A rehabilitation-equipment integrator fits out treatment rooms for clinics and care homes, one customer at a time. Many of its patients still have useful legs but weak arms. They need a seated, pedal-driven arm trainer: the legs do the work, and both hands are led slowly round tall, upright loops. If the feet stop, the arms must stay where they are. If a hand is caught, the drive must give way. The integrator changes pedals to suit each patient and stocks them with 1/2-20 threads, left-handed on the left.

The trainer stands indoors on a level vinyl floor. It may not be screwed down, and the bays have no spare socket. The maker is a small machine builder that saws, turns, mills, grinds, laser-cuts, bends, welds and paints. It buys in castings, forgings, mouldings, printed parts, gears, heat treatment and standard parts.

| Need | Target or limit |
|---|---|
| Volume | 20 a year |
| Works cost | at most €3,000 |
| Hand loop | 330 to 430 mm wide, at least 540 mm high |
| Lowest hand position | at most 750 mm above the floor |
| Time for one loop | 15 to 25 s at 60 pedal turns a minute |
| Arms carried | 4 kg each side |
| Load at one palm, with an arm on the other | 64 N |
| Load on a pedal | 250 N |
| Load on the seat | 1,000 N |
| Force on a blocked hand | at most 250 N, adjustable downward |
| Feet off the pedals | arms stay up |
| Space with hands moving and seat in place | 1,450 wide, 1,400 deep, 1,850 mm high |
| Mass with seat | at most 50 kg |
| Duty | 4 hours a day |

# The design

**1. What the loop asks of the drive**

At 60 pedal turns a minute, a loop of 15 to 25 s takes 15 to 25 pedal turns. That is a large reduction, and it must not run backwards under two 4 kg arms. With no socket in the bay, an electric brake is out.

**2. A loop taller than it is wide**

- A palm on a plain crank draws a circle. For 540 mm of height it is also 540 mm wide, over the 430 mm limit.
- A crank, a coupler and a rocker can draw a tall loop. But 585 mm of upright travel on a 585 mm rocker swings it 30° each way and puts its pivot about 720 mm from the middle. The two pivots alone take 1,440 of the 1,450 mm. A shorter rocker needs less room, but swings further and bows the path sideways.
- A crank, a coupler and an upright slide need no outer pivot, so I choose these.

The crank is 288 mm and the long link 552 mm. The palm sits on a 258 mm arm of the same coupler, 52° from the link. The hand travels about 375 mm across and 605 mm up and down. The crank shafts lie 767 mm above the floor, which puts the lowest hand position at 648 mm.

The two crank circles overlap in the middle, so the cranks turn in opposite senses, a quarter turn apart. One straight 4 mm rod through both crank shafts' necks sets this timing.

**3. Holding the arms without a brake**

Chain or spur stages would let the arms drive the pedals. A single-start worm on a 30-tooth wheel gives the reduction and the hold together. Its lead angle is atan(1.5/18) = 4.8°, which locks above a friction of about 0.08; the thrust collars add to that. With 38 to 24 teeth in the chain, a loop takes 30 × 24/38 = 18.9 pedal turns.

The price is efficiency, which I estimate at 24%.

| Axis | Needed | Available |
|---|---|---|
| Arm crank | 64 N × 0.318 m of rise per radian = 20 N m; 25 with the linkage's weight | 5.4 × 30 × 0.24 = 39 N m for both cranks |
| Cross shaft | 5.3 N m with 64 N on one palm and an arm on the other (estimate) | 5.4 N m at the clutch |
| Pedals | 5.4 × 38/24 = 8.6 N m | 250 N × 75 mm = 18.8 N m with the crank level |

The legs can give twice what the arms should feel, so a slip clutch sits at the small sprocket. Two oiled bronze rings grip it under 1,440 N: 2 × 0.11 × 1,440 N × 17 mm = 5.4 N m. It lies ahead of both worms, so slipping cannot upset the timing. Its nut sets less for a weak arm. Near the pedals' dead centres the feet must push and pull across the stroke, as there is no flywheel; whether patients can do so under load is to be tested before release.

**4. From the feet to the cross shaft**

A toothed belt is endless, so a new one would mean stripping a shaft. An 05B-1 chain opens at a link. It pulls 5.4 N m / 30.6 mm = 176 N. Two struts hold its centres at 556 mm, and left-and-right-threaded sleeves in them give 8 mm of adjustment.

The chain wheel runs in a 16 mm gap between two base halves. A key holds it to the axle, because a cross hole between the bearings would weaken a shaft that bends with every turn.

A weak foot could slide off its pedal, so a 13 mm hook-and-loop strap holds each shoe. It passes under the pedal between the barrel and the teeth, which keep it in place.

**5. Worms that can be taken out**

At 25 N m the teeth push with 25/0.0225 = 1,110 N along the worm. Each worm has collars between two flanged bushes, so its own yoke takes that thrust. The cheeks bend under it and have 6.35 mm radii at their roots. The outrigger that reaches to the side stand is also the outer bearing cap: once the worm wheel is out, two screws free a worm. A tang in a slot of the cross shaft passes torque and no thrust.

**6. Cranks and couplers under a far-off hand**

- The crank rod is pressed through the shaft's head and pinned. In the plane of the loop its root sees 25 N m / 269 mm³ = 93 MPa, reversing with the loop, so I keep welds away from it.
- The palm face is 271 mm in front of the hand arm. At the corner, 64 N × 271 mm / 201 mm³ gives 86 MPa in the 12.7 mm rod. The arm's root in the wedge sees bending and twist together, about 105 MPa. Both places are welded, so their fatigue life is still to be tested.
- A 2.5 mm boss on the coupler's wedge leaves 8 mm between the hand arm and the crank rod as they cross.
- The guides are ground 12.66 mm rods, 924 mm long, held at the foot only. The topmost slider stays about 37 mm below their tips.

**7. Standing free on vinyl**

Four stands and two legs steady the head. Set screws in the foot blocks and bolts in the legs level them. The stool's foot reaches 260 mm behind the post's axis, against the push of the user's legs, and has a rubber sole.

**8. Twenty a year, for €3,000**

- *Base:* sand-cast A356. Each half is symmetrical end to end, so one pattern serves both. In iron the pair would weigh about 26 kg instead of 10 and break the mass limit.
- *Plates:* crossbar, strut heads, pillow blocks, pedal cranks and sprockets are laser-cut. Only their working faces, seats and holes are machined.
- *Rods and eyes:* sawn or turned from bar and welded in jigs; bores are reamed after welding.
- *Shafts:* 42CrMo4, ground for the bushes.
- *Yokes and sliders:* milled aluminium, with no tooling to pay for.
- *Pedals and palm plates:* nylon powder printing. Forty of each a year would not repay a mould.
- *Worms:* turned and ground in-house, and sent out for case-hardening in between; the throated bronze wheels are bought.

**Bought parts:** one size of PTFE-lined flanged bush in 22 places, two wrapped hinge bushes, plastic bushes, worm wheels, chain, disc spring, spring pins, dowels, key, screws, nuts, washers, rubber feet and hook-and-loop straps. There are no cables or hoses.

**Assembly**
1. Weld, ream and paint; press in the bushes.
2. Join the base halves. Build the pedal shaft with its lower struts and pillow blocks, and screw it down.
3. Fit braces, lower lock nuts and sleeves.
4. Build the clutch and cross shaft, then add upper struts, crossbar, guides, yokes, worms, outriggers and rear arms.
5. Draw this head down with the sleeves. Fit the stands, close and tension the chain, and level the feet.
6. Fit worm wheels and arm cranks, the second with the setting rod in place; then sliders, couplers, palm plates, pedals and straps.
7. Hold the cross shaft and set the clutch to slip at 114 N on a pedal, with a spring balance; then hold the machine down, as it would tip first, and ease the nut until a palm blocked at the loop's slowest point takes at most 250 N. Build the stool and place it.

**Service:** grease the worms, oil the clutch rings and retension the chain. After tensioning, level the stands and legs again. Measure the force on a blocked palm again once the worms have run in, at each service and whenever the clutch nut has been tightened.

**Check against the brief**
- *Volume:* met; no process needs more than a casting pattern and jigs.
- *Cost:* not costed; prices and hours must be added up before release, bar, covers and guards included. The single pattern, laser-cut plates, common bush and printed nylon serve it.
- *Loop:* met, 375 by 605 mm. *Lowest hand:* met, 648 mm.
- *Loop time:* met, 19 s.
- *4 kg arms:* to be tested; estimated at 4.0 of 5.4 N m.
- *64 N at one palm:* to be tested; the margin at the clutch is about 2%, and shrinks as the nut is eased for a blocked hand. The same load on both palms at once slips it.
- *Pedal, 250 N:* met at the base's feet, and to be tested for fatigue. The axle's pin holes see about 190 MPa with the foot at the pedal's middle, and about 330 MPa with it on the outer edge. Both leave out the notch effect of the holes; the axle's fatigue must be worked out with it, and the axle thickened if it falls short. With the crank level, one toe of the base then takes 250 N × (194 + 124.5)/249 × (168 + 75)/336 = 231 N. The weight of machine and arms brings that to about 340 N, even if stands and legs carried none of it (estimate). Two 15 mm rubber feet, rated at 9 kg each, would carry only 177 N, so each toe has two of 25 mm, rated at 26 kg each: 510 N.
- *Seat, 1,000 N:* to be tested. A centred load puts only 2.3 MPa in the post, but one at the seat's edge bends the 4.76 mm foot plate. Tipping backward with a light user is to be tested too.
- *Blocked hand:* to be tested. The slowest point moves 0.158 m per radian. A clutch set at 5.5 N m would give 251 N there, just over the limit; at 5.4 N m it gives 5.4 × 30 × 0.24 / 0.158 = 246 N before linkage friction. The 24% is an estimate, so the nut must still be eased until a palm blocked at that point takes at most 250 N. If 64 N at one palm then slips the clutch, springs must carry the linkage's weight.
- *Arms stay up:* to be tested; it rests on friction.
- *Space:* met, about 1,295 wide, 1,220 deep and 1,654 mm high.
- *Mass:* to be weighed with the bar, covers and guards; 46.5 kg estimated without them.
- *Pedal thread:* met; the cranks are tapped 1/2-20, the left one left-handed.
- *Duty:* wear and the fatigue of the welded corners are to be tested; flank pressure is an estimated 400 MPa.

**Weak spots**
- The thin rods give. A palm sags an estimated 20 to 30 mm at 64 N, which uses up most of the 8 mm at the crank rod, and the rear blocks can lift slightly. The sag where the rods cross must be worked out, and the wedge's boss made longer if they can touch. A 40 N side load at the top of a guide's travel bends it by 40 × 838³/(3 × 210,000 × 1,261) = 30 mm.
**Hazards I don't accept**
- A level pull of about 70 N at the raised palms tips the machine toward the user (estimate). Nobody may steady themselves on it, but some will. A stiff bar, adjustable in length, must join the base to the stool's foot; its section is to be worked out for a patient pulling himself up, and tipping is to be tested with the seat empty and with a raised hand blocked sideways.
- Chain and gears run open. Sheet-metal covers must enclose both; how they part round the shafts, where they are fastened and how they come off for service is to be worked out.
- Once a loop each hand arm closes over its crank rod like scissors, and so does each long link. A finger caught 100 mm from the crank pin would feel at least 39 N m / 0.1 m = 390 N, and about twice that at the long link; both are over the limit for a blocked hand. Guards must keep fingers out; their shape is still to be found. Bar, covers and guards have 3.5 kg to share under the mass limit, and add to the cost.

The model below has no bar, covers or guards yet, and they hold up its release; the springs wait for the test at the palm.

design.py (build123d, millimetres) builds the pieces and their assembly, and ends with product, the parts list, where each made piece names the folder of its shop programs. Its other words: bodies: what moves as one, the first standing still; joins: how the copies of a body hold; joints: a tree, each at 0 in the pose drawn; loops: pins that close a linkage; couples: gears, screws, belts and cables; order: each copy with the way it comes from, and how far; show: about six seconds of the product at work; in_place: wound, tied or threaded where it sits; carries: the load of its use; yearly: how many are made in a year; spec: the ratings, loads, sizes and flows of such a product; tools: tool points with their payload. Part 1 of 3:

FILE: design.py
"""Pedal-driven arm trainer. The pedals turn two long cranks through a chain, a slip clutch and two self-locking worm gears;
each crank works a slider-crank whose coupler leads one hand round an upright loop."""
import math
from typing import NamedTuple

from build123d import *


def sin(degrees):
    return math.sin(math.radians(degrees))


def cos(degrees):
    return math.cos(math.radians(degrees))


def tan(degrees):
    return math.tan(math.radians(degrees))


SIDES = (-1, 1)  # the user's left and right

# Rods, journals and bushes
ROD = 12.7
SOCKET = 12.8  # takes a rod
JOURNAL = 12.66  # runs in a 1/2 inch bush, slips into a 12.7 H7 bore
EDGE = 0.5  # lead-in chamfers
END_PLAY, PINNED_PLAY, PRINT_PLAY = 0.1, 0.25, 0.3  # a side: between machined faces, in pinned stacks, on printed pieces
PRESS = 0.04
SLIP = 0.04
BUSH_SEAT, BUSH_L, BUSH_FLANGE, BUSH_T = 15.08, 9.5, 20.6, 1.2  # 1/2 x 19/32 inch flanged bush, H7 seat
SEAT_EDGE = 0.8  # the seat's chamfer clears the bend under the flange
BUSH_MOUTH = BUSH_SEAT + 2 * SEAT_EDGE
THRUST = BUSH_T + PINNED_PLAY  # from a bush's housing to what turns beside it
PIN_D, PIN_L = 5, 20  # ISO 8752 spring pins
EYE_D, EYE_W, EYE_SEAT = 22, 16, 8.8  # rings on the rods' ends; a rod seats this far from the axis
COLLAR_D, COLLAR_SEAT, BUSH_EYE_W = 23, 9.4, 17
COLLAR_SCREW = 5  # M5 x 5 set screws
PLATE = 12.7  # crossbar, strut heads and pillow blocks
PITCH = {4: 0.7, 5: 0.8, 6: 1, 8: 1.25, 12: 1.25, 12.7: 1.27, 20: 1}  # ISO coarse threads to M8; M12 x 1.25, 1/2-20 UNF, M20 x 1
RELIEF_L = 3  # run-out groove behind a turned thread
CENTRE_DEEP, SHOULDER_R = 2.5, 0.5  # 60 degree centre holes; radius at the shafts' loaded shoulders
CLEAR = {4: 4.5, 5: 5.5, 6: 6.6, 8: 9}  # ISO 273 clearance holes

# Base
BASE_L, BASE_H, BASE_T, BASE_W, BASE_GAP = 376, 163, 19, 79, 16
TOE_L, TOE_W, TOE_R, TOE_TIP_R = 37, 147, 26, 6
SPINE_T, SPINE_TOP, SPINE_END = 25, 96, 22
STEP_L, STEP_H, ARCH_R = 114, 76, 50
SHELF_L, SHELF_W, SHELF_H = 82, 88, 42
DRAFT, CAST_R = 1, 2.5
CAST_STOCK, CAST_UNDER, CAST_OVER = 2, 5, 4  # machining stock on the inner face, the sole and the top
SPACER_D, SPACER_PILOT, SPACER_PILOT_L = 22, 14, 4
SPACERS = [(-18, 22), (18, 22), (-150, 13), (150, 13), (0, 100)]  # the first two take the tie screws
FOOT_H, FOOT_X, FOOT_YS = 10, 168, (103, 130)  # two rubber feet under each toe, which takes most of the load on a pedal's outer edge

# Pedal drive
PAD_D, PAD_T, PILLOW_Y = 41, 2, 68
PILLOW_H, PILLOW_L, PILLOW_FOOT, PILLOW_SCREWS = 13, 39, 6, 31
AXLE_Z = FOOT_H + BASE_H + PAD_T + PILLOW_H
PEDAL_CRANK, PEDAL_CRANK_Y, PEDAL_CRANK_W, PEDAL_CRANK_T, PEDAL_BOSS = 75, 100, 13, 15.88, 22
AXLE_L = 2 * (PEDAL_CRANK_Y + PEDAL_CRANK_T)
AXLE_SPACER_D, AXLE_SPACER_L = 16, PEDAL_CRANK_Y - PILLOW_Y - PLATE / 2 - THRUST
PEDAL_L, PEDAL_W, PEDAL_T, PEDAL_BARREL, PEDAL_WALL = 62, 72, 21, 26, 7
PEDAL_R, PEDAL_TOOTH, PEDAL_TEETH = 2, 6, 6  # the treads lie under the feet
FOOT_STRAP_W, FOOT_STRAP_X, FOOT_STRAP_GAP, FOOT_STRAP_BEND = 13, -17.75, 70, 30  # lies between the barrel and the toes' row of teeth
SPINDLE_D, SPINDLE_L, SPINDLE_COLLAR_D, SPINDLE_COLLAR_L, SPINDLE_KEY = 12, 60, 18, 5, 15
PEDAL_THREAD, PEDAL_THREAD_L = 12.7, 15  # 1/2-20 pedal thread, left-handed on the left
PLASTIC_BUSH_T = 1  # wall and flange of the plastic bushes
PEDAL_BEARING = SPINDLE_L - 2 * (PLASTIC_BUSH_T + PRINT_PLAY)

# Chain: ISO 606 05B-1
CHAIN_PITCH, CHAIN_LINKS, CHAIN_ROLLER, CHAIN_PIN, CHAIN_H = 8, 170, 5, 2.31, 7.11
CHAIN_INSIDE, CHAIN_INNER, CHAIN_PLATE, CHAIN_PLATE_Z, CHAIN_W = 3, 4.77, 0.75, 2.81, 8.6
WHEEL_TEETH, SPROCKET_TEETH, SPROCKET_T, SPROCKET_TIP = 38, 24, 2.66, 2
WINDOW_D, WINDOW_R, WINDOWS = 18, 29, 6
HUB_D, HUB_L, HUB_PILOT, HUB_PILOT_L, HUB_PIN_Z = 25, 20, 18, 4.5, 13
KEY_W, KEY_L, KEY_Z = 3.175, 15.875, 12  # ANSI B17.1 key, 1/8 x 5/8 inch, under a set screw: the axle has no cross hole between its bearings
KEY_FLOOR, KEYWAY_TOP, KEYWAY_W = 4.55, 7.9, 3.2  # floor in the axle and top in the hub, from the axis; width in the hub
WHEEL_R, SPROCKET_R = (CHAIN_PITCH / 2 / sin(180 / n) for n in (WHEEL_TEETH, SPROCKET_TEETH))


def chain_run():
    """Distance between the sprockets' axes, and the runs' angle to that line."""
    centres = CHAIN_LINKS * CHAIN_PITCH / 2
    for _ in range(6):
        angle = math.degrees(math.asin((WHEEL_R - SPROCKET_R) / centres))
        wrapped = WHEEL_TEETH * (0.5 + angle / 180) + SPROCKET_TEETH * (0.5 - angle / 180)
        centres = (CHAIN_LINKS - wrapped) * CHAIN_PITCH / 2 / cos(angle)
    return centres, angle


CENTRES, RUN_ANGLE = chain_run()
RUN_LINKS = CENTRES * cos(RUN_ANGLE) / CHAIN_PITCH

# Slip clutch: the sprocket runs between two oiled bronze rings, which a disc spring presses with 1,440 N. It slips at 5.4 N m,
# that is 114 N on a pedal and 39 N m on both arm cranks together; the nut sets less for a weak arm. Both cranks keep their timing.
CLUTCH_D, CLUTCH_FLANGE_T, CLUTCH_THREAD, CLUTCH_FLATS, CLUTCH_PLATE_T = 42, 4, 20, 18, 3.04
CLUTCH_RING_T, CLUTCH_SPIGOT, CLUTCH_SPIGOT_L, CLUTCH_PLAY = 2, 24, 1.2, 0.2
DISC_D, DISC_BORE, DISC_T, DISC_FREE, DISC_TRAVEL = 40, 20.4, 1.5, 2.65, 0.39  # DIN 2093 B 40
CLUTCH_NUT_KEY, CLUTCH_NUT_T = 30, 10
CLUTCH_FACE = SPROCKET_T / 2 + CLUTCH_RING_T
CLUTCH_NUT_Z = -CLUTCH_FACE - CLUTCH_PLATE_T - (DISC_FREE - DISC_TRAVEL)
CLUTCH_TORQUE = 5.4

# Struts and braces; places along a strut count down from the cross shaft
STRUT_LEAN, STRUT_Y = 10, 45
STRUT_RING_D = 22
STRUT_RING_L = PILLOW_Y - PLATE / 2 - STRUT_Y - BUSH_EYE_W / 2 - 2 * PINNED_PLAY  # leads the head's side load into the pillow block
AXLE_X = CENTRES * sin(STRUT_LEAN)
SHAFT_Z = AXLE_Z + CENTRES * cos(STRUT_LEAN)
STEM_L, STEM_W, TAB_T, TAB_SCREW_Z, TAB_TOP = 22, 14, 9, 37, 44  # strut head, behind the crossbar
DOWEL_D, DOWEL_L, DOWEL_Z = 4, 12, 23  # places the strut head on the crossbar
SLEEVE_AT, SLEEVE_L, SLEEVE_KEY, SLEEVE_KEY_L = 196, 32, 19, 14  # a turnbuckle, left-handed above: it takes up 8 mm, or two links of the chain
STRUT_THREAD, STRUT_THREAD_L, TENSION_GAP, STRUT_NUT_KEY, STRUT_NUT_T = 12, 22, 4, 18, 6  # a lock nut at each end makes it rigid
UPPER_STRUT_L = SLEEVE_AT - TENSION_GAP / 2 - STEM_L
LOWER_STRUT_L = CENTRES - COLLAR_SEAT - SLEEVE_AT - TENSION_GAP / 2
BRACE_AT, BRACE_COLLAR_L, BRACE_REACH, BRACE_DROP = 404, 22, 198, 293
BRACE_GRIP, BRACE_SCREW_AT = 17, 7  # the brace's end in the base

# Worm gears: a hardened single-start worm under a throated bronze wheel, greased. The lead angle of 4.8 degrees locks,
# so the arms stay where they are when the feet come off. Flank pressure is 400 MPa at the rated torque.
MODULE, PRESSURE_ANGLE, GEAR_TEETH, BACKLASH = 1.5, 20, 30, 0.12
WORM_D, WORM_L, WORM_CHAMFER, WORM_NECK_D, WORM_NECK_L, WORM_COLLAR_L = 18, 19, 1.5, 14, 5, 3
WORM_LEAD = math.pi * MODULE
WORM_OD, WORM_ROOT = WORM_D + 2 * MODULE, WORM_D - 2.5 * MODULE
WORM_GROOVE = WORM_LEAD / 2 + BACKLASH - 2.5 * MODULE * tan(PRESSURE_ANGLE)  # width at the root
WORM_END = WORM_L / 2 + WORM_NECK_L + WORM_COLLAR_L  # the collars lead each worm's thrust into its own yoke
TANG_T, TANG_L, TANG_SLOT, TANG_FLOAT = 4.94, 9, 5, 0.5  # a tang on the worm lies free in a slot of the cross shaft
GEAR_D = GEAR_TEETH * MODULE
GEAR_OD, GEAR_W, GEAR_HUB_D, GEAR_HUB_L = GEAR_D + 3 * MODULE, 14, 28, 12
GEAR_PIN_Z = -(GEAR_W + GEAR_HUB_L) / 2
RISE = (WORM_D + GEAR_D) / 2  # crank shafts above the cross shaft
CRANK_Y, CRANK_Z = 258, SHAFT_Z + RISE

# Crossbar and yokes; heights count from the cross shaft
BAR_X, BAR_L, BAR_LOW, BAR_TOP, BAR_R = 42, 576, 16, 32, 3
CREST_L, CREST_TOP, BOSS_R = 176, 52, 13
BAR_FRONT, BAR_MIDDLE = BAR_X + PLATE, (BAR_LOW + BAR_TOP) / 2
YOKE_X, YOKE_KNEE, YOKE_KNEE_R, YOKE_FILLET = 30, 10, 8.5, 4.2
CHEEK_R = 6.35  # at the cheeks' roots, which the worm's thrust bends
CHEEK, CHEEK_T = WORM_END + BUSH_T + END_PLAY, 12
YOKE_END = CHEEK + CHEEK_T
CAP_BORE, CAP_R, CAP_EAR_R, CAP_SCREWS, CAP_T = 22, 14, 5, 31, 5  # the worm goes in from outside, and the outrigger is its bearing cap
YOKE_SCREW_Y = 24
HOUSING_SEAT, HOUSING_PRESS, HOUSING_REAR = 19, 0.06, GEAR_W / 2 + THRUST
TANG_ROOT = YOKE_END + 1
SHAFT_L = 2 * (CRANK_Y - TANG_ROOT - TANG_FLOAT)

# Stands and legs
STAND_Y, OUTRIGGER_D = 352, 20
OUTRIGGER_L = STAND_Y - EYE_W / 2 - CRANK_Y - YOKE_END
REAR_X, REAR_Y, REAR_Z, REAR_ARM_D = -149, 72, 36, 14.287
REAR_PILOT_L = 12.4  # knurled, and pressed into the crossbar
REAR_ARM_L = BAR_X - REAR_X - EYE_W / 2
STAND_L, BLOCK, BLOCK_H = 702, 69.85, 64  # all four stands are alike and reach one floor
BLOCK_BORE, BLOCK_SCREW_Z, BLOCK_SCREW_SUNK = 45, 55, 14  # the set screw holds the stand at its height
REAR_FOOT_H, BLOCK_PAD_D, BLOCK_PAD_T = 20, 25, 3  # rubber under the rear and the outer blocks
LEG_D, LEG_Y = 11.112, 229
LEG_LIFT, LEG_BOLT_L, LEG_BOLT_HEAD, LEG_NUT_T, LEG_KEY = 10, 25, 4, 3, 10  # an M6 bolt with a lock nut levels each leg
LEG_L = SHAFT_Z + BAR_LOW - LEG_LIFT

# Guides and sliders
GUIDE_X, GUIDE_Y, GUIDE_L = 17, 142, 924
BRACKET_W, BRACKET_TOP, BRACKET_DEEP, BRACKET_FILLET = 19, 14, 24, 4.2  # heights count from the crossbar's underside
BRACKET_FLANGE_W, BRACKET_FLANGE_T, BRACKET_SCREWS, BRACKET_LIP, BRACKET_LIP_T = 52, 9, 39, 6, 4
GUIDE_SEAT_L, GUIDE_PRESS = 35, 0.02
SLIDER_W, SLIDER_H, TONGUE_T, TONGUE_H, TONGUE_FILLET, HINGE_REACH = 23, 26, 10, 16, 4.2, 36
HINGE_D, HINGE_L, HINGE_BUSH_D = 8, 16, 10  # ISO 7379 shoulder screw in a wrapped bush

# Arm cranks and couplers
CRANK, CRANK_X, CRANK_SHAFT_REAR, CRANK_SHAFT_FRONT = 288, 101, -105, 111
NECK_D, NECK_Z, HEAD_D, HEAD_Z = 16, BAR_FRONT + THRUST, 22, 89  # shaft, neck and head are one piece
CRANK_ROD_D, CRANK_SEAT, CRANK_PRESS, CRANK_TAPER = 14.287, 14, 0.03, 8  # the rod is pressed through the head and pinned: no weld at its root
HEAD_PIN_AT = -4  # toward the rod's free end, where it is hardly bent
SETTING_D, SETTING_Z = 4, 76  # the cranks are timed when one straight rod passes through both necks
KNOB_D, KNOB_L, KNOB_GRIP, KNOB_BORE = 16, 9, 7, 12.6  # on the crank shafts' tails
WEDGE_T, WEDGE_TOP, WEDGE_TAIL, WEDGE_TAIL_W, WEDGE_R, WEDGE_SOCKET = 18, 20, 26, 10, 1.5, 4
WEDGE_BOSS = 2.5  # keeps the loaded hand arm clear of the crank rod as they cross
WEDGE_BACK = -WEDGE_T / 2 - WEDGE_BOSS
LINK_X = CRANK_X + BUSH_EYE_W / 2 + THRUST - WEDGE_BACK
CRANK_PIN_GRIP, CRANK_PIN_HEAD, CRANK_PIN_HEAD_T, WEDGE_PIN_Z = 14.5, 17, 2, -3  # fast in the wedge, running in the crank's eye
KNOCK_OUT = 4  # a punch drives the crank pin out through this hole
LINK, HAND_ARM, VEE, HAND_REACH = 552, 258, 52, 248
FORK_L, FORK_W, FORK_REAR, FORK_GAP, FORK_THROAT = 30, 18, -16.5, 10.4, 17
FORK_FRONT = HINGE_L - FORK_GAP / 2 - END_PLAY
ROD_START = WEDGE_TOP - WEDGE_SOCKET

# Palm plates
PALM_W, PALM_H, PALM_R, PALM_T, RIM = 108, 148, 40, 6, 3
PALM_HUB_D, PALM_HUB_L = 26, 16
SWIVEL_D, SWIVEL_BEARING, SWIVEL_RECESS = 10, 17.5, 16
SWIVEL_L = PLASTIC_BUSH_T + SWIVEL_BEARING + 2 * PRINT_PLAY
PALM_FACE = PALM_HUB_L + PALM_T
FINGER_SLOTS, FINGER_SLOT_L, FINGER_SLOT_W = (27, 48), 86, 13
FINGER_STRAP_Y, FINGER_STRAP_W, WRIST_STRAP_Y, WRIST_STRAP_W = 26, 20, -28, 25  # hook-and-loop straps; either end peels open
FINGER_GAP, WRIST_GAP = 22, 38  # as set for a hand of middle size; they close flat and open 20 further
STRAP_T, STRAP_BAR, STRAP_SLOT, STRAP_TABS_APART = 1.5, 8, 3.5, 12

# Stool
STOOL_X, SEAT_D, SEAT_T, SEAT_H, SEAT_R, POST_D = 776, 240, 22, 508, 2, 69.85
POST_WALL, STOOL_FOOT_D, STOOL_FOOT_T, FLANGE_D, FLANGE_T, VENT = 2, 380, 4.76, 140, 4.76, 20
STOOL_HEEL = 70  # the foot reaches this much further back, against the push of the legs
SOLE_T = 2  # rubber under the whole foot keeps it from sliding
SEAT_SCREW_R, SEAT_PILOT, SEAT_PILOT_L = 55, 2.8, 17
POST_L = SEAT_H - SEAT_T - FLANGE_T - STOOL_FOOT_T - SOLE_T

CRANK_ANGLE = {-1: 137, 1: 133}  # from +y toward +z
PEDAL_ANGLE = {-1: 145, 1: -35}  # from +x toward +z
PEDAL_TILT = {-1: -45, 1: -30}
WORM_ANGLE = {s: 90 + GEAR_TEETH * (-s * CRANK_ANGLE[s] % (360 / GEAR_TEETH)) for s in SIDES}  # brings the worms into mesh
SHAFT_ANGLE = WORM_ANGLE[1]
SETTING_ANGLE = 180 - sum(CRANK_ANGLE.values()) / 2  # the setting holes lie in line when the cranks are parallel

UP = (Align.CENTER, Align.CENTER, Align.MIN)
DOWN = (Align.CENTER, Align.CENTER, Align.MAX)
POINT = 1 / tan(59) / 2  # length of a drill's point, in diameters


# Holes

class Bore(NamedTuple):
    at: tuple
    way: tuple
    d: float
    depth: float
    thread: float = 0  # length of a thread of size d
    mouth: float = 0  # diameter of a 90 degree countersink
    reamed: bool = False
    hand: int = 1  # -1: a left-hand thread


def tapped(at, way, size, length, hand=1):
    return Bore(at, way, size, length + 2 * PITCH[size], thread=length, hand=hand)


def cross_hole(z, across, d=PIN_D, x=0):
    """A pin's hole along Y, through a piece of that width."""
    return Bore((x, across / 2, z), (0, -1, 0), d, across + 1)


def drill(*bores):
    for bore in bores:
        core = bore.d - PITCH[bore.d] if bore.thread else bore.d
        with Locations(Plane(bore.at, z_dir=bore.way)):
            Cylinder(core / 2, bore.depth, align=UP, mode=Mode.SUBTRACT)
            with Locations((0, 0, bore.depth)):
                Cone(core / 2, 0, core * POINT, align=UP, mode=Mode.SUBTRACT)
            if bore.thread:
                Cylinder(bore.d / 2, bore.thread, align=UP, mode=Mode.SUBTRACT)
            if bore.mouth:
                Cone(bore.mouth / 2, 0, bore.mouth / 2, align=UP, mode=Mode.SUBTRACT)


def step(d, z0, z1, mode=Mode.ADD):
    """One diameter of a round piece."""
    with Locations((0, 0, z0)):
        Cylinder(d / 2, z1 - z0, align=UP, mode=mode)


def rims(piece, *places):
    """The round edges about Z with these diameters and heights."""
    return [e for e in piece.edges().filter_by(GeomType.CIRCLE)
            if any(abs(e.radius - d / 2) < 1e-3 and (e.arc_center - Vector(0, 0, z)).length < 1e-3 for d, z in places)]


def corners(sketch, *places):
    return [v for v in sketch.vertices() if any(math.dist((v.X, v.Y), p) < 0.01 for p in places)]


def rod_socket(seat):
    """A flat seat on the -X side, in which a rod is welded."""
    with Locations(Plane((-seat, 0, 0), z_dir=(-1, 0, 0))):
        Cylinder(SOCKET / 2, ROD, align=UP, mode=Mode.SUBTRACT)


def flats(across, z0, z1):
    """Two flats that face along Y."""
    with Locations(*((0, s * across, z0) for s in SIDES)):
        Box(3 * across, across, z1 - z0, align=UP, mode=Mode.SUBTRACT)


def centre_hole(z, way):
    with Locations(Plane((0, 0, z), z_dir=(0, 0, way))):
        Cone(CENTRE_DEEP * tan(30), 0, CENTRE_DEEP, align=UP, mode=Mode.SUBTRACT)


def relief_d(size):
    return round(size - 1.35 * PITCH[size], 1)


def ring(d, bore, length, edge=EDGE):
    with BuildPart() as piece:
        Cylinder(d / 2, length)
        Hole(bore / 2)
        chamfer(piece.edges().filter_by(GeomType.CIRCLE), edge)
    return piece.part


def rod(length, d=ROD, mitred=False):
    """A length of bar along Z; a mitre faces +X."""
    with BuildPart() as piece:
        step(d, 0, length + d * mitred)
        if mitred:
            split(bisect_by=Plane((0, 0, length), z_dir=(1, 0, 1)), keep=Keep.BOTTOM)
    return piece.part


def shaft(z0, z1, holes):
    with BuildPart() as piece:
        step(JOURNAL, z0, z1)
        chamfer(piece.edges().filter_by(GeomType.CIRCLE), EDGE)
        drill(*holes)
    return piece.part


# Places

def side_on(x, y, z, angle=0, way=-1):
    """Z across the machine; X at that angle from +x toward +z."""
    return Location(Plane((x, y, z), x_dir=(cos(angle), 0, sin(angle)), z_dir=(0, way, 0)))


def facing(x, y, z, angle=0, way=1):
    """Z toward the user; X at that angle from +y toward +z."""
    return Location(Plane((x, y, z), x_dir=(0, cos(angle), sin(angle)), z_dir=(way, 0, 0)))


def aimed(at, way, toward=None):
    return Location(Plane(at, x_dir=toward, z_dir=way))


STRUT_UP, STRUT_OUT = Vector(-sin(STRUT_LEAN), 0, cos(STRUT_LEAN)), Vector(cos(STRUT_LEAN), 0, sin(STRUT_LEAN))


def on_strut(s, down, back=0):
    return aimed(Vector(0, s * STRUT_Y, SHAFT_Z) - STRUT_UP * down - STRUT_OUT * back, STRUT_UP, STRUT_OUT)


def crank_place(s):
    return facing(CRANK_X, s * CRANK_Y, CRANK_Z, CRANK_ANGLE[s])


def linkage(s, crank_angle):
    """The wedge pin's y and z, and the long link's angle, at that angle of the crank."""
    y, z = s * CRANK_Y + CRANK * cos(crank_angle), CRANK_Z + CRANK * sin(crank_angle)
    return y, z, math.degrees(math.acos((s * (GUIDE_Y + HINGE_REACH) - y) / LINK))


def link_place(s, turn=0):
    y, z, angle = linkage(s, CRANK_ANGLE[s])
    return facing(LINK_X, y, z, angle - s * turn)


def fork_place(s):
    return link_place(s) * Pos(LINK, 0, GUIDE_X - LINK_X)


def slider_place(s):
    return Location((GUIDE_X, s * GUIDE_Y, fork_place(s).position.Z), (0, 0, 90 * s))


def palm_place(s):
    return facing(*(link_place(s, VEE) * Pos(HAND_ARM, 0, HAND_REACH + PLASTIC_BUSH_T + PRINT_PLAY)).position)


def pedal_crank_place(s):
    return side_on(AXLE_X, s * PEDAL_CRANK_Y, AXLE_Z, PEDAL_ANGLE[s], s)


def pedal_place(s):
    return side_on(*(pedal_crank_place(s) * Pos(PEDAL_CRANK, 0, PEDAL_CRANK_T + SPINDLE_COLLAR_L + PLASTIC_BUSH_T + PRINT_PLAY)).position, PEDAL_TILT[s], s)


def foot_strap_place(s):
    """On the pedal's underside; the strap's Y points to the shoe."""
    return pedal_place(s) * Pos(FOOT_STRAP_X, s * PEDAL_T / 2, PEDAL_W / 2) * Rot(90 + 90 * s, 0, 0)


# Base

def base_holes(s):
    """A half's holes: in its inner face, in its sole, in its top, and for the brace."""
    end = on_strut(s, BRACE_AT + BRACE_DROP, BRACE_REACH).position - Vector(AXLE_X, s * BASE_GAP / 2, FOOT_H)
    screw = end + STRUT_UP * BRACE_SCREW_AT - STRUT_OUT * (BRACE_GRIP + 1)
    ties = [((x, 0, z), (0, s, 0)) for x, z in SPACERS[:2]]
    return {
        "pilots": [Bore((x, 0, z), (0, s, 0), SPACER_PILOT, SPACER_PILOT_L + 1, mouth=SPACER_PILOT + 2 * EDGE) for x, z in SPACERS],
        "ties": [tapped(*tie, 8, SPINE_T + 3) if s < 0 else Bore(*tie, CLEAR[8], SPINE_T + 1) for tie in ties],
        "feet": [tapped((x, s * y, 0), (0, 0, 1), 6, 10.5) for x in (-FOOT_X, FOOT_X) for y in FOOT_YS],
        "pillow": [tapped((x * PILLOW_SCREWS / 2, s * (PILLOW_Y - BASE_GAP / 2), BASE_H), (0, 0, -1), 4, 10) for x in (-1, 1)],
        "brace": [Bore(tuple(end + STRUT_UP * BRACE_GRIP), tuple(-STRUT_UP), SOCKET, BRACE_GRIP + ROD),
                  tapped(tuple(screw), tuple(STRUT_OUT), 6, BRACE_GRIP - 2)],
    }


PARTING = Plane((0, -CAST_STOCK, 0), x_dir=(-1, 0, 0), z_dir=(0, 1, 0))


def mirrored(*points):
    return [*points, *((-x, y) for x, y in reversed(points))]


def drawn(width, *points):
    """A block that stands on the parting plane, with draft on its sides."""
    with BuildPart() as block:
        with BuildSketch(PARTING):
            Polygon(*mirrored(*points), align=None)
        extrude(amount=width + CAST_STOCK)
        draft(block.faces().sort_by(Axis.Y)[1:-1], PARTING, DRAFT)
    return block.part


def base_casting():
    """The right half as it leaves the sand: parted on its inner face, drawn along Y."""
    end, top = BASE_L / 2, BASE_H + CAST_OVER
    slope = (end - SPINE_TOP / 2) / (BASE_H - SPINE_END)
    tip, heel = end - (TOE_W + CAST_STOCK) * tan(DRAFT), end - TOE_L + (TOE_W - BASE_W) * tan(DRAFT)
    sole = drawn(TOE_W + CAST_STOCK, (end + TOE_L, -CAST_UNDER), (end + TOE_L, BASE_T))
    spine = drawn(SPINE_T, (end, -CAST_UNDER), (end, SPINE_END), (SPINE_TOP / 2 - CAST_OVER * slope, top))
    arch = drawn(BASE_W, (STEP_L / 2, -CAST_UNDER), (STEP_L / 2, STEP_H))
    shelf = drawn(SHELF_W, (SHELF_L / 2, BASE_H - SHELF_H), (SHELF_L / 2, top))
    with BuildPart() as casting:
        add(sole)
        with BuildSketch() as plan:  # toes
            Polygon(*mirrored((end, -CAST_STOCK), (tip, TOE_W), (heel, TOE_W), (end - TOE_L, BASE_W)), align=None)
            fillet(corners(plan, *mirrored((tip, TOE_W))), TOE_R)
            fillet(corners(plan, *mirrored((heel, TOE_W))), TOE_TIP_R)
            fillet(corners(plan, *mirrored((end - TOE_L, BASE_W))), CAST_R)
        extrude(amount=2 * BASE_T, both=True, mode=Mode.INTERSECT)
        add([spine, arch, shelf])
        with Locations(PARTING.offset(SPINE_T + CAST_STOCK)):
            Cone(ARCH_R - (BASE_W - SPINE_T) * tan(DRAFT), ARCH_R, BASE_W - SPINE_T, align=UP, mode=Mode.SUBTRACT)
        fillet([edge for edge in casting.edges() if edge.is_interior], CAST_R)
    return casting.part


def base_half(s):
    casting = base_casting()
    with BuildPart() as half:
        add(casting if s > 0 else mirror(casting, Plane.XZ, mode=Mode.PRIVATE))
        with Locations((0, s * TOE_W, 0)):  # inner face, sole and top are milled
            Box(2 * BASE_L, 2 * TOE_W, BASE_H, align=UP, mode=Mode.INTERSECT)
        for holes in base_holes(s).values():
            drill(*holes)
    return half.part


def make_left_base():
    return base_half(-1)


def make_right_base():
    return base_half(1)


def make_base_spacer():
    end = BASE_GAP / 2 + SPACER_PILOT_L
    with BuildPart() as spacer:
        Cylinder(SPACER_D / 2, BASE_GAP)
        Cylinder((SPACER_PILOT - SLIP) / 2, 2 * end)
        chamfer(rims(spacer, *((d, s * z) for d, z in ((SPACER_D, BASE_GAP / 2), (SPACER_PILOT - SLIP, end)) for s in SIDES)), EDGE)
        Hole(CLEAR[8] / 2)
    return spacer.part


# Pedal drive

def pad_outline():
    with BuildSketch() as outline:
        Circle(PAD_D / 2)
        with GridLocations(PILLOW_SCREWS, 0, 2, 1):
            Circle(CLEAR[4] / 2, mode=Mode.SUBTRACT)
    return outline.sketch


def make_bearing_pad():
    with BuildPart() as pad:
        extrude(pad_outline(), PAD_T)
    return pad.part


BUSH_BORE = Bore((0, 0, PLATE), (0, 0, -1), BUSH_SEAT, PLATE + 2, mouth=BUSH_MOUTH, reamed=True)
PILLOW_HOLES = [BUSH_BORE, *(Bore((x * PILLOW_SCREWS / 2, PILLOW_FOOT - PILLOW_H, PLATE / 2), (0, -1, 0), CLEAR[4], PILLOW_FOOT + 1) for x in (-1, 1))]


def pillow_outline(stock=0):
    """The sole is milled square; stock is what the laser leaves on it."""
    with BuildSketch() as outline:
        Circle(COLLAR_D / 2)
        with Locations((0, -PILLOW_H - stock)):
            Rectangle(COLLAR_D, PILLOW_H + stock, align=(Align.CENTER, Align.MIN))
            Rectangle(PILLOW_L, PILLOW_FOOT + stock, align=(Align.CENTER, Align.MIN))
    return outline.sketch


def make_pillow_block():
    with BuildPart() as block:
        extrude(pillow_outline(), PLATE)
        drill(*PILLOW_HOLES)
    return block.part


AXLE_HOLES = [cross_hole(s * (AXLE_L - PEDAL_CRANK_T) / 2, ROD) for s in SIDES]
KEY_SEAT = Plane((KEY_FLOOR, 0, KEY_Z), x_dir=(0, 0, 1), z_dir=(1, 0, 0))  # in line with the cranks: on the neutral axis in the power stroke


def key_outline():
    with BuildSketch() as outline:
        SlotOverall(KEY_L, KEY_W)
    return outline.sketch


def make_pedal_axle():
    with BuildPart() as axle:
        add(shaft(-AXLE_L / 2, AXLE_L / 2, AXLE_HOLES))
        extrude(KEY_SEAT * key_outline(), KEY_W, mode=Mode.SUBTRACT)
    return axle.part


def make_axle_spacer():
    return ring(AXLE_SPACER_D, SOCKET, AXLE_SPACER_L, EDGE / 2)


def make_strut_ring():
    return ring(STRUT_RING_D, SOCKET, STRUT_RING_L, EDGE / 2)


def pedal_crank_holes(s):
    return [cross_hole(PEDAL_CRANK_T / 2, COLLAR_D),
            Bore((0, 0, 0), (0, 0, 1), ROD, PEDAL_CRANK_T + 2, mouth=ROD + 2 * EDGE, reamed=True),
            tapped((PEDAL_CRANK, 0, PEDAL_CRANK_T), (0, 0, -1), PEDAL_THREAD, PEDAL_CRANK_T + 3, hand=s)]


def pedal_crank_outline():
    with BuildSketch() as outline:
        Circle(COLLAR_D / 2)
        Rectangle(PEDAL_CRANK, PEDAL_CRANK_W, align=(Align.MIN, Align.CENTER))
        with Locations((PEDAL_CRANK, 0)):
            Circle(PEDAL_BOSS / 2)
        fillet([v for v in outline.vertices() if abs(abs(v.Y) - PEDAL_CRANK_W / 2) < 0.01], PEDAL_CRANK_W)
    return outline.sketch


def pedal_crank(s):
    with BuildPart() as crank:
        extrude(pedal_crank_outline(), PEDAL_CRANK_T)
        drill(*pedal_crank_holes(s))
    return crank.part


def make_left_pedal_crank():
    return pedal_crank(-1)


def make_right_pedal_crank():
    return pedal_crank(1)


SPINDLE_END = SPINDLE_COLLAR_L + SPINDLE_L
SPINDLE_THREAD = tapped((0, 0, SPINDLE_END), (0, 0, -1), 6, 12)


def pedal_spindle():
    """The collar bears on the crank at z = 0. Left and right differ in the hand of the pedal thread."""
    with BuildPart() as spindle:
        step(PEDAL_THREAD, -PEDAL_THREAD_L, -RELIEF_L)
        step(relief_d(PEDAL_THREAD), -RELIEF_L, 0)
        step(SPINDLE_COLLAR_D, 0, SPINDLE_COLLAR_L)
        step(SPINDLE_D - SLIP, SPINDLE_COLLAR_L, SPINDLE_END)
        chamfer(rims(spindle, (PEDAL_THREAD, -PEDAL_THREAD_L), (SPINDLE_D - SLIP, SPINDLE_END)), EDGE)
        flats(SPINDLE_KEY, 0, SPINDLE_COLLAR_L)
        drill(SPINDLE_THREAD)
    return spindle.part


def make_left_pedal_spindle():
    return pedal_spindle()


def make_right_pedal_spindle():
    return pedal_spindle()


def make_pedal():
    window = (PEDAL_L - PEDAL_BARREL) / 2 - PEDAL_WALL - 1, (PEDAL_W - 3 * PEDAL_WALL) / 2
    seat = SPINDLE_D + 2 * PLASTIC_BUSH_T
    with BuildPart() as pedal:
        with BuildSketch(Plane.XZ):  # cage
            with Locations((0, PEDAL_W / 2)):
                RectangleRounded(PEDAL_L, PEDAL_W, PEDAL_R)
                with GridLocations(PEDAL_BARREL + window[0] + 2, window[1] + PEDAL_WALL, 2, 2):
                    RectangleRounded(*window, PEDAL_R, mode=Mode.SUBTRACT)
        extrude(amount=PEDAL_T / 2, both=True)
        with BuildSketch(Plane.XZ):  # teeth of the treads
            with Locations((0, PEDAL_W / 2)), GridLocations(PEDAL_L - PEDAL_TOOTH, PEDAL_W / PEDAL_TEETH, 2, PEDAL_TEETH):
                Rectangle(PEDAL_TOOTH, PEDAL_TOOTH)
        extrude(amount=PEDAL_BARREL / 2, both=True)
        step(PEDAL_BARREL, 0, PEDAL_W)
        step(seat, 0, PEDAL_W, Mode.SUBTRACT)
        step(BUSH_FLANGE, PEDAL_BEARING, PEDAL_W, Mode.SUBTRACT)
        chamfer(rims(pedal, (seat, 0), (seat, PEDAL_BEARING)), EDGE)
    return pedal.part


def sprocket_outline(teeth, bore, windows=0):
    """ISO 606 teeth; a gap points along +X."""
    pitch_r, seat = CHAIN_PITCH / 2 / sin(180 / teeth), 0.52 * CHAIN_ROLLER
    half_seat, tip_r, tip_gap = 70 - 45 / teeth, pitch_r + SPROCKET_TIP, 0.41 * 360 / teeth
    root = [Vector(pitch_r - seat * cos(a), seat * sin(a)) for a in (-half_seat, 0, half_seat)]
    tips = [Vector(tip_r, 0).rotate(Axis.Z, a) for a in (-tip_gap, tip_gap, 360 / teeth - tip_gap)]
    with BuildSketch() as outline:
        with BuildLine():
            for k in range(teeth):
                a, b, c, before, after, following = (p.rotate(Axis.Z, k * 360 / teeth) for p in root + tips)
                Line(before, a)
                ThreePointArc(a, b, c)
                Polyline(c, after, following)
        make_face()
        Circle(bore / 2, mode=Mode.SUBTRACT)
        if windows:
            with PolarLocations(WINDOW_R, windows):
                Circle(WINDOW_D / 2, mode=Mode.SUBTRACT)
    return outline.sketch


def make_chain_wheel():
    with BuildPart() as wheel:
        extrude(sprocket_outline(WHEEL_TEETH, HUB_PILOT, WINDOWS), SPROCKET_T / 2, both=True)
    return wheel.part


def make_sprocket():
    with BuildPart() as sprocket:
        extrude(sprocket_outline(SPROCKET_TEETH, CLUTCH_SPIGOT + CLUTCH_PLAY), SPROCKET_T / 2, both=True)
    return sprocket.part


HUB_HOLES = [cross_hole(HUB_PIN_Z, HUB_D)]
HUB_SCREW_HOLE = tapped((HUB_D / 2, 0, KEY_Z), (-1, 0, 0), COLLAR_SCREW, 8)
HUB_PILOT_D, HUB_START, HUB_END = HUB_PILOT - 0.2, SPROCKET_T / 2 - HUB_PILOT_L, SPROCKET_T / 2 + HUB_L


def make_sprocket_hub():
    with BuildPart() as hub:
        step(HUB_D, SPROCKET_T / 2, HUB_END)
        step(HUB_PILOT_D, HUB_START, SPROCKET_T / 2)
        Hole(ROD / 2)
        chamfer(rims(hub, (HUB_D, HUB_END), (HUB_PILOT_D, HUB_START), (ROD, HUB_START), (ROD, HUB_END)), EDGE)
        drill(HUB_SCREW_HOLE)
        Box(KEYWAY_TOP, KEYWAY_W, 3 * HUB_L, align=(Align.MIN, Align.CENTER, Align.CENTER), mode=Mode.SUBTRACT)  # keyway
    return hub.part


# Slip clutch; the sprocket lies at z = 0

CLUTCH_START, CLUTCH_BACK = CLUTCH_NUT_Z - CLUTCH_NUT_T - 1, CLUTCH_FACE + CLUTCH_FLANGE_T
CLUTCH_FLATS_END = 1 - CLUTCH_FACE


def make_clutch_hub():
    with BuildPart() as hub:
        step(CLUTCH_THREAD, CLUTCH_START, CLUTCH_FACE)
        step(CLUTCH_D, CLUTCH_FACE, CLUTCH_BACK)
        step(HUB_D, CLUTCH_BACK, HUB_END)
        Hole(ROD / 2)
        chamfer(rims(hub, (CLUTCH_THREAD, CLUTCH_START), (CLUTCH_D, CLUTCH_BACK), (HUB_D, HUB_END), (ROD, CLUTCH_START), (ROD, HUB_END)), EDGE)
        flats(CLUTCH_FLATS, CLUTCH_START, CLUTCH_FLATS_END)
        drill(*HUB_HOLES)
    return hub.part


CLUTCH_RING_BORE = CLUTCH_THREAD + CLUTCH_PLAY / 2


def make_clutch_ring():
    """Its spigot is the sprocket's bearing while the clutch slips."""
    with BuildPart() as piece:
        step(CLUTCH_SPIGOT, -CLUTCH_SPIGOT_L, 0)
        step(CLUTCH_D, 0, CLUTCH_RING_T)
        Hole(CLUTCH_RING_BORE / 2)
        chamfer(rims(piece, (CLUTCH_SPIGOT, -CLUTCH_SPIGOT_L), (CLUTCH_D, CLUTCH_RING_T), (CLUTCH_RING_BORE, -CLUTCH_SPIGOT_L), (CLUTCH_RING_BORE, CLUTCH_RING_T)), EDGE)
    return piece.part


def clutch_plate_outline():
    """The flats make it turn with the hub, so that slipping doesn't undo the nut."""
    with BuildSketch() as hole:
        Circle((CLUTCH_THREAD + CLUTCH_PLAY) / 2)
        Rectangle(CLUTCH_D, CLUTCH_FLATS + CLUTCH_PLAY, mode=Mode.INTERSECT)
    with BuildSketch() as outline:
        Circle(CLUTCH_D / 2)
        add(hole.sketch, mode=Mode.SUBTRACT)
    return outline.sketch


def make_clutch_plate():
    with BuildPart() as plate:
        extrude(clutch_plate_outline(), CLUTCH_PLATE_T)
    return plate.part


# Struts and braces

STRUT_HEAD_HOLES = {"seat": BUSH_BORE,
                    "screw": Bore((BAR_X, TAB_SCREW_Z, PLATE / 2), (-1, 0, 0), CLEAR[5], TAB_T + 1),
                    "dowel": Bore((BAR_X, DOWEL_Z, PLATE / 2), (-1, 0, 0), DOWEL_D, DOWEL_L / 2 + 1, mouth=DOWEL_D + EDGE, reamed=True)}


def strut_head_outline(stock=0):
    """The face for the crossbar is milled square; stock is what the laser leaves on it."""
    with BuildSketch() as outline:
        Circle(COLLAR_D / 2)
        Rectangle(STEM_W, STEM_L, rotation=STRUT_LEAN, align=(Align.CENTER, Align.MAX))
        Polygon((0, -STEM_W / 2), (BAR_X, BAR_LOW), (BAR_X, TAB_TOP), (BAR_X - TAB_T, TAB_TOP), (BAR_X - TAB_T, BAR_LOW + STEM_W - 3), (0, STEM_W / 2), align=None)
        if stock:
            with Locations((BAR_X, BAR_LOW)):
                Rectangle(stock, TAB_TOP - BAR_LOW, align=(Align.MIN, Align.MIN))
    return outline.sketch


def make_strut_head():
    with BuildPart() as head:
        extrude(strut_head_outline(), PLATE)
        drill(*STRUT_HEAD_HOLES.values())
    return head.part


def strut(length):
    """Threaded from z = 0 for the sleeve, and welded at its far end."""
    with BuildPart() as piece:
        step(STRUT_THREAD, 0, STRUT_THREAD_L)
        step(relief_d(STRUT_THREAD), STRUT_THREAD_L, STRUT_THREAD_L + RELIEF_L)
        step(ROD, STRUT_THREAD_L + RELIEF_L, length)
        chamfer(rims(piece, (STRUT_THREAD, 0)), EDGE)
    return piece.part


def make_upper_strut():
    return strut(UPPER_STRUT_L)


def make_lower_strut():
    return strut(LOWER_STRUT_L)


def make_bush_eye():
    with BuildPart() as eye:
        add(ring(COLLAR_D, BUSH_SEAT, BUSH_EYE_W, SEAT_EDGE))
        rod_socket(COLLAR_SEAT)
    return eye.part


SLEEVE_HOLES = [tapped((0, 0, s * SLEEVE_L / 2), (0, 0, -s), STRUT_THREAD, SLEEVE_L / 2, hand=-s) for s in SIDES]


def make_strut_sleeve():
    with BuildPart() as sleeve:
        Cylinder(COLLAR_D / 2, SLEEVE_L)
        drill(*SLEEVE_HOLES)
        chamfer(rims(sleeve, *((d, s * SLEEVE_L / 2) for d in (COLLAR_D, STRUT_THREAD) for s in SIDES)), EDGE)
        flats(SLEEVE_KEY, -SLEEVE_KEY_L / 2, SLEEVE_KEY_L / 2)
    return sleeve.part


BRACE_COLLAR_HOLES = [tapped((COLLAR_D / 2, 0, 0), (-1, 0, 0), COLLAR_SCREW, 8)]


def make_brace_collar():
    with BuildPart() as collar:
        add(ring(COLLAR_D, SOCKET, BRACE_COLLAR_L))
        rod_socket(COLLAR_SEAT)
        drill(*BRACE_COLLAR_HOLES)
    return collar.part


def make_brace_arm():
    return rod(BRACE_REACH - COLLAR_SEAT, mitred=True)


def make_brace_leg():
    return rod(BRACE_DROP, mitred=True)


# Crossbar, yokes and worm gears

def crossbar_holes():
    holes = []
    for s in SIDES:
        holes += [Bore((s * CRANK_Y, RISE, 0), (0, 0, 1), HOUSING_SEAT, PLATE + 2, mouth=HOUSING_SEAT + 2 * EDGE, reamed=True),
                  Bore((s * REAR_Y, REAR_Z, 0), (0, 0, 1), ROD, PLATE + 2, mouth=ROD + 2 * EDGE, reamed=True),
                  *(Bore((s * CRANK_Y + y, BAR_MIDDLE, 0), (0, 0, 1), CLEAR[6], PLATE + 1) for y in (-YOKE_SCREW_Y, YOKE_SCREW_Y)),
                  tapped((s * STRUT_Y, TAB_SCREW_Z, 0), (0, 0, 1), 5, 8.3),
                  Bore((s * STRUT_Y, DOWEL_Z, 0), (0, 0, 1), DOWEL_D + SLIP / 2, DOWEL_L / 2 + 1, mouth=DOWEL_D + 2 * EDGE, reamed=True),
                  *(Bore((s * GUIDE_Y + y * BRACKET_SCREWS / 2, BAR_MIDDLE, 0), (0, 0, 1), 6, 10.2, thread=8.6) for y in SIDES)]
    return holes


def crossbar_outline():
    with BuildSketch() as outline:
        with Locations((0, BAR_LOW)):
            Rectangle(BAR_L, BAR_TOP - BAR_LOW, align=(Align.CENTER, Align.MIN))
            Rectangle(CREST_L, CREST_TOP - BAR_LOW, align=(Align.CENTER, Align.MIN))
        with Locations((-CRANK_Y, RISE), (CRANK_Y, RISE)):
            Circle(BOSS_R)
        fillet([v for v in outline.vertices() if min(abs(v.Y - y) for y in (BAR_LOW, BAR_TOP, CREST_TOP)) < 0.01], BAR_R)
    return outline.sketch


def make_crossbar():
    with BuildPart() as bar:
        extrude(crossbar_outline(), PLATE)
        drill(*crossbar_holes())
    return bar.part


def cap_outline():
    """An oval flange with an ear for each screw."""
    angle = math.degrees(math.acos((CAP_R - CAP_EAR_R) / (CAP_SCREWS / 2)))
    upper = mirrored((CAP_SCREWS / 2 + CAP_EAR_R * cos(angle), CAP_EAR_R * sin(angle)), (CAP_R * cos(angle), CAP_R * sin(angle)))
    with BuildSketch() as outline:
        Circle(CAP_R)
        with GridLocations(CAP_SCREWS, 0, 2, 1):
            Circle(CAP_EAR_R)
        Polygon(*upper, *((-x, -y) for x, y in upper), align=None)
    return outline.sketch


def yoke_side_outline():
    """Across the machine: from the flange round the worm's axis up to the crossbar."""
    ear, top = CAP_SCREWS / 2, RISE + BOSS_R + 1
    touch = math.degrees(math.atan2(BAR_LOW, BAR_X - ear) - math.acos(CAP_EAR_R / math.hypot(BAR_X - ear, BAR_LOW)))
    with BuildSketch() as outline:
        add(cap_outline())
        Polygon((0, 0), (ear + CAP_EAR_R * cos(touch), CAP_EAR_R * sin(touch)), (BAR_X, BAR_LOW), (BAR_X, top), (YOKE_X, top), (YOKE_KNEE, CAP_R), (0, CAP_R), align=None)
        fillet(corners(outline, (YOKE_KNEE, CAP_R)), YOKE_KNEE_R)
    return outline.sketch


def yoke_front_outline(beyond=0):
    """Toward the user: two shoulders and the boss between them."""
    with BuildSketch() as outline:
        Polygon(*mirrored((YOKE_END + beyond, -2 * CAP_R), (YOKE_END + beyond, BAR_TOP)), align=None)
        with Locations((0, RISE)):
            Circle(BOSS_R)
        fillet([v for v in outline.vertices() if abs(v.Y - BAR_TOP) < 0.01 and abs(v.X) < BOSS_R], YOKE_FILLET)
    return outline.sketch


def yoke_holes(s):
    """The inner bush is pressed in straight through the cap's bore."""
    return {
        "cap": Bore((0, s * YOKE_END, 0), (0, -s, 0), CAP_BORE, CHEEK_T + 1, mouth=CAP_BORE + 2 * EDGE, reamed=True),
        "cap screws": [tapped((x * CAP_SCREWS / 2, s * YOKE_END, 0), (0, -s, 0), 4, CHEEK_T + 2) for x in SIDES],
        "seat": Bore((0, -s * CHEEK, 0), (0, -s, 0), BUSH_SEAT, CHEEK_T + 1, mouth=BUSH_MOUTH, reamed=True),
        "housing": Bore((YOKE_X, 0, RISE), (1, 0, 0), HOUSING_SEAT, BAR_X - YOKE_X + 1, mouth=HOUSING_SEAT + 2 * EDGE, reamed=True),
        "screws": [tapped((BAR_X, y, BAR_MIDDLE), (-1, 0, 0), 6, 14) for y in (-YOKE_SCREW_Y, YOKE_SCREW_Y)],
    }


def yoke(s):
    holes = yoke_holes(s)
    with BuildPart() as piece:
        extrude(Plane.XZ * yoke_side_outline(), BAR_X, both=True)
        extrude(Plane.YZ * yoke_front_outline(), 2 * BAR_X, both=True, mode=Mode.INTERSECT)
        with BuildSketch():  # room for the worm
            with Locations((YOKE_X, 0)):
                RectangleRounded(2 * BAR_X, 2 * CHEEK, CHEEK_R, align=(Align.MAX, Align.CENTER))
        extrude(amount=2 * BAR_X, both=True, mode=Mode.SUBTRACT)
        with Locations((-COLLAR_D / 2, -s * YOKE_END, 0)):  # the inner cheek needs no ear
            Box(CAP_R, 2 * YOKE_END, 4 * BAR_X, align=(Align.MAX, Align.CENTER, Align.CENTER), mode=Mode.SUBTRACT)
        drill(holes["cap"], *holes["cap screws"], holes["seat"], holes["housing"], *holes["screws"])
    return piece.part


def make_left_yoke():
    return yoke(-1)


def make_right_yoke():
    return yoke(1)


def make_shaft_housing():
    with BuildPart() as housing:
        step(BUSH_FLANGE, HOUSING_REAR, YOKE_X)
        step(HOUSING_SEAT + HOUSING_PRESS, YOKE_X, BAR_X - 1)  # pressed into the yoke
        step(HOUSING_SEAT - SLIP, BAR_X - 1, BAR_FRONT)  # pilots in the crossbar
        step(BUSH_SEAT, HOUSING_REAR, BAR_FRONT, Mode.SUBTRACT)
        chamfer(rims(housing, (HOUSING_SEAT - SLIP, BAR_FRONT)), EDGE)
        chamfer(rims(housing, (BUSH_SEAT, BAR_FRONT), (BUSH_SEAT, HOUSING_REAR)), SEAT_EDGE)
    return housing.part


CROSS_SHAFT_HOLES = [cross_hole(HUB_PIN_Z, ROD)]


def make_cross_shaft():
    with BuildPart() as piece:
        add(shaft(-SHAFT_L / 2, SHAFT_L / 2, CROSS_SHAFT_HOLES))
        with BuildSketch(Plane.YZ):  # slots for the worms' tangs
            with GridLocations(0, SHAFT_L, 1, 2):
                SlotCenterToCenter(2 * TANG_L, TANG_SLOT, rotation=90)
        extrude(amount=ROD, both=True, mode=Mode.SUBTRACT)
    return piece.part


WORM_IN, WORM_OUT = -TANG_ROOT - TANG_L, WORM_END + BUSH_L

def worm(hand):
    """Cut on its own shaft, with the tang toward -Z. Hand 1 is right-handed. The groove crosses +X at z = 0."""
    root, over = WORM_ROOT / 2, WORM_OD / 2 + 0.5
    wide = WORM_GROOVE / 2 + (over - root) * tan(PRESSURE_ANGLE)
    turns = math.ceil((WORM_L / 2 + wide) / WORM_LEAD)
    with BuildPart() as groove:
        with BuildLine() as path:
            Helix(WORM_LEAD, WORM_LEAD, root, center=(0, 0, 0), lefthand=hand < 0)
        with BuildSketch(Plane.XZ):
            Polygon((root, -WORM_GROOVE / 2), (over, -wide), (over, wide), (root, WORM_GROOVE / 2), align=None)
        sweep(path=path.line, is_frenet=True)
    with BuildPart() as piece:
        Cylinder(WORM_OD / 2, WORM_L, rotation=(0, 0, 45))
        chamfer(piece.edges().filter_by(GeomType.CIRCLE), WORM_CHAMFER)
        for turn in range(-turns, turns):
            with Locations((0, 0, turn * WORM_LEAD)):
                add(groove.part, mode=Mode.SUBTRACT)
        step(WORM_NECK_D, -WORM_END, WORM_END)
        step(WORM_OD, -WORM_END, WORM_COLLAR_L - WORM_END)
        step(WORM_OD, WORM_END - WORM_COLLAR_L, WORM_END)
        step(JOURNAL, WORM_IN, WORM_OUT)
        chamfer(rims(piece, (JOURNAL, WORM_IN), (JOURNAL, WORM_OUT)), EDGE)
        fillet(rims(piece, *((d, s * z) for d, z in ((WORM_NECK_D, WORM_END - WORM_COLLAR_L), (JOURNAL, WORM_END)) for s in SIDES)), SHOULDER_R)
        flats(TANG_T, WORM_IN, -TANG_ROOT)
        centre_hole(WORM_IN, 1)
        centre_hole(WORM_OUT, -1)
    return piece.part


def make_left_worm():
    return worm(1)


def make_right_worm():
    return worm(-1)


# Stands and legs

OUTRIGGER_CORE = Bore((0, 0, -CHEEK_T), (0, 0, 1), 14.5, BUSH_L + 1, mouth=BUSH_MOUTH)  # drilled ahead of the seat's reamer
OUTRIGGER_SCREWS = [Bore((0, y * CAP_SCREWS / 2, 0), (0, 0, 1), CLEAR[4], CAP_T + 1) for y in SIDES]
OUTRIGGER_HOLES = [cross_hole(OUTRIGGER_L + EYE_W / 2, ROD)]


def make_outrigger():
    with BuildPart() as arm:
        step(CAP_BORE - SLIP, -CHEEK_T, 0)
        extrude(Rot(0, 0, 90) * cap_outline(), CAP_T)
        step(OUTRIGGER_D, CAP_T, OUTRIGGER_L)
        step(JOURNAL, OUTRIGGER_L, OUTRIGGER_L + EYE_W)
        chamfer(rims(arm, (CAP_BORE - SLIP, -CHEEK_T), (JOURNAL, OUTRIGGER_L + EYE_W)), EDGE)
        step(BUSH_SEAT, -CHEEK_T, BUSH_L - CHEEK_T, Mode.SUBTRACT)
        drill(OUTRIGGER_CORE, *OUTRIGGER_SCREWS, *OUTRIGGER_HOLES)
        centre_hole(OUTRIGGER_L + EYE_W, -1)
    return arm.part


REAR_ARM_HOLES = [cross_hole(-REAR_ARM_L - EYE_W / 2, ROD)]
REAR_ARM_THREAD = tapped((0, 0, REAR_PILOT_L), (0, 0, -1), 6, 12)


def make_rear_arm():
    with BuildPart() as arm:
        step(JOURNAL, -REAR_ARM_L - EYE_W, -REAR_ARM_L)
        step(REAR_ARM_D, -REAR_ARM_L, 0)
        step(ROD + PRESS, 0, REAR_PILOT_L)
        chamfer(rims(arm, (JOURNAL, -REAR_ARM_L - EYE_W), (ROD + PRESS, REAR_PILOT_L)), EDGE)
        drill(REAR_ARM_THREAD, *REAR_ARM_HOLES)
    return arm.part


EYE_HOLES = [cross_hole(0, EYE_D)]


def make_rod_eye():
    with BuildPart() as eye:
        add(ring(EYE_D, ROD, EYE_W))
        rod_socket(EYE_SEAT)
        drill(*EYE_HOLES)
    return eye.part


def make_stand_rod():
    return rod(STAND_L)


BLOCK_HOLES = [Bore((0, 0, BLOCK_H), (0, 0, -1), SOCKET, BLOCK_BORE, mouth=SOCKET + 4 * EDGE),
               tapped((0, 0, 0), (0, 0, 1), 6, BLOCK_H - BLOCK_BORE),
               Bore((-BLOCK / 2, 0, BLOCK_SCREW_Z), (1, 0, 0), CLEAR[8], BLOCK_SCREW_SUNK),
               tapped((BLOCK_SCREW_SUNK - BLOCK / 2, 0, BLOCK_SCREW_Z), (1, 0, 0), 8, 19)]


def make_foot_block():
    with BuildPart() as block:
        Box(BLOCK, BLOCK, BLOCK_H, align=UP)
        drill(*BLOCK_HOLES)
    return block.part


LEG_HOLES = [tapped((0, 0, 0), (0, 0, 1), 6, LEG_BOLT_L - LEG_BOLT_HEAD)]


def make_leg():
    with BuildPart() as leg:
        step(LEG_D, 0, LEG_L)
        drill(*LEG_HOLES)
    return leg.part


# Guides and sliders

BRACKET_L = BAR_X - GUIDE_X
BRACKET_HOLES = [Bore((BRACKET_L - BRACKET_FLANGE_T, y * BRACKET_SCREWS / 2, BAR_MIDDLE - BAR_LOW), (1, 0, 0), CLEAR[6], BRACKET_FLANGE_T + 1) for y in SIDES]
GUIDE_SEAT = JOURNAL - GUIDE_PRESS


def bracket_outline():
    back = BRACKET_L - BRACKET_FLANGE_T
    with BuildSketch() as outline:
        Circle(BRACKET_W / 2)
        Rectangle(BRACKET_L, BRACKET_W, align=(Align.MIN, Align.CENTER))
        with Locations((back, 0)):
            Rectangle(BRACKET_FLANGE_T + BRACKET_LIP, BRACKET_FLANGE_W, align=(Align.MIN, Align.CENTER))
        fillet(corners(outline, *((back, y * BRACKET_W / 2) for y in SIDES)), BRACKET_FILLET)
    return outline.sketch


def make_guide_bracket():
    with BuildPart() as bracket:
        extrude(Pos(0, 0, -BRACKET_LIP_T) * bracket_outline(), BRACKET_LIP_T + BRACKET_TOP)
        with Locations((BRACKET_L, 0, 0)):  # the lip squares it to the crossbar
            Box(BRACKET_LIP, BRACKET_FLANGE_W, BRACKET_TOP, align=(Align.MIN, Align.CENTER, Align.MIN), mode=Mode.SUBTRACT)
        step(BRACKET_W, -BRACKET_DEEP, 0)
        step(GUIDE_SEAT, BRACKET_TOP - GUIDE_SEAT_L, BRACKET_TOP, Mode.SUBTRACT)
        chamfer(rims(bracket, (GUIDE_SEAT, BRACKET_TOP)), EDGE)
        Hole(CLEAR[6] / 2)
        drill(*BRACKET_HOLES)
    return bracket.part


GUIDE_THREAD = tapped((0, 0, 0), (0, 0, 1), 6, 12)


def make_guide():
    return shaft(0, GUIDE_L, [GUIDE_THREAD])


def slider_outline():
    with BuildSketch() as outline:
        Rectangle(SLIDER_W, SLIDER_H)
        Rectangle(HINGE_REACH, TONGUE_H, align=(Align.MIN, Align.CENTER))
        with Locations((HINGE_REACH, 0)):
            Circle(TONGUE_H / 2)
        fillet(corners(outline, (SLIDER_W / 2, TONGUE_H / 2), (SLIDER_W / 2, -TONGUE_H / 2)), TONGUE_FILLET)
    return outline.sketch


SLIDER_HOLES = {"hinge": Bore((HINGE_REACH, -TONGUE_T / 2, 0), (0, 1, 0), HINGE_BUSH_D, TONGUE_T + 1, mouth=HINGE_BUSH_D + 2 * EDGE, reamed=True),
                "guide": Bore((0, 0, SLIDER_H / 2), (0, 0, -1), BUSH_SEAT, SLIDER_H + 2, mouth=BUSH_MOUTH, reamed=True),
                "lower mouth": Bore((0, 0, -SLIDER_H / 2), (0, 0, 1), BUSH_SEAT, BUSH_L, mouth=BUSH_MOUTH)}


def make_slider():
    with BuildPart() as slider:
        extrude(Plane.XZ * slider_outline(), SLIDER_W / 2, both=True)
        with Locations(*((SLIDER_W / 2, s * (TONGUE_T + SLIDER_W) / 2, 0) for s in SIDES)):
            Box(2 * HINGE_REACH, SLIDER_W, SLIDER_H, align=(Align.MIN, Align.CENTER, Align.CENTER), mode=Mode.SUBTRACT)
        drill(*SLIDER_HOLES.values())
    return slider.part


# Arm cranks and couplers

SETTING_WAY = Vector(cos(SETTING_ANGLE), sin(SETTING_ANGLE), 0)
CRANK_SHAFT_HOLES = [cross_hole(GEAR_PIN_Z, ROD),
                     Bore(tuple(Vector(0, 0, SETTING_Z) - SETTING_WAY * NECK_D / 2), tuple(SETTING_WAY), SETTING_D, NECK_D + 1),
                     Bore((HEAD_PIN_AT, 0, CRANK_SHAFT_FRONT), (0, 0, -1), PIN_D, PIN_L + 1)]
CRANK_BORE = Bore((HEAD_D / 2, 0, CRANK_X), (-1, 0, 0), CRANK_SEAT, HEAD_D + 2, mouth=CRANK_SEAT + 2 * EDGE, reamed=True)
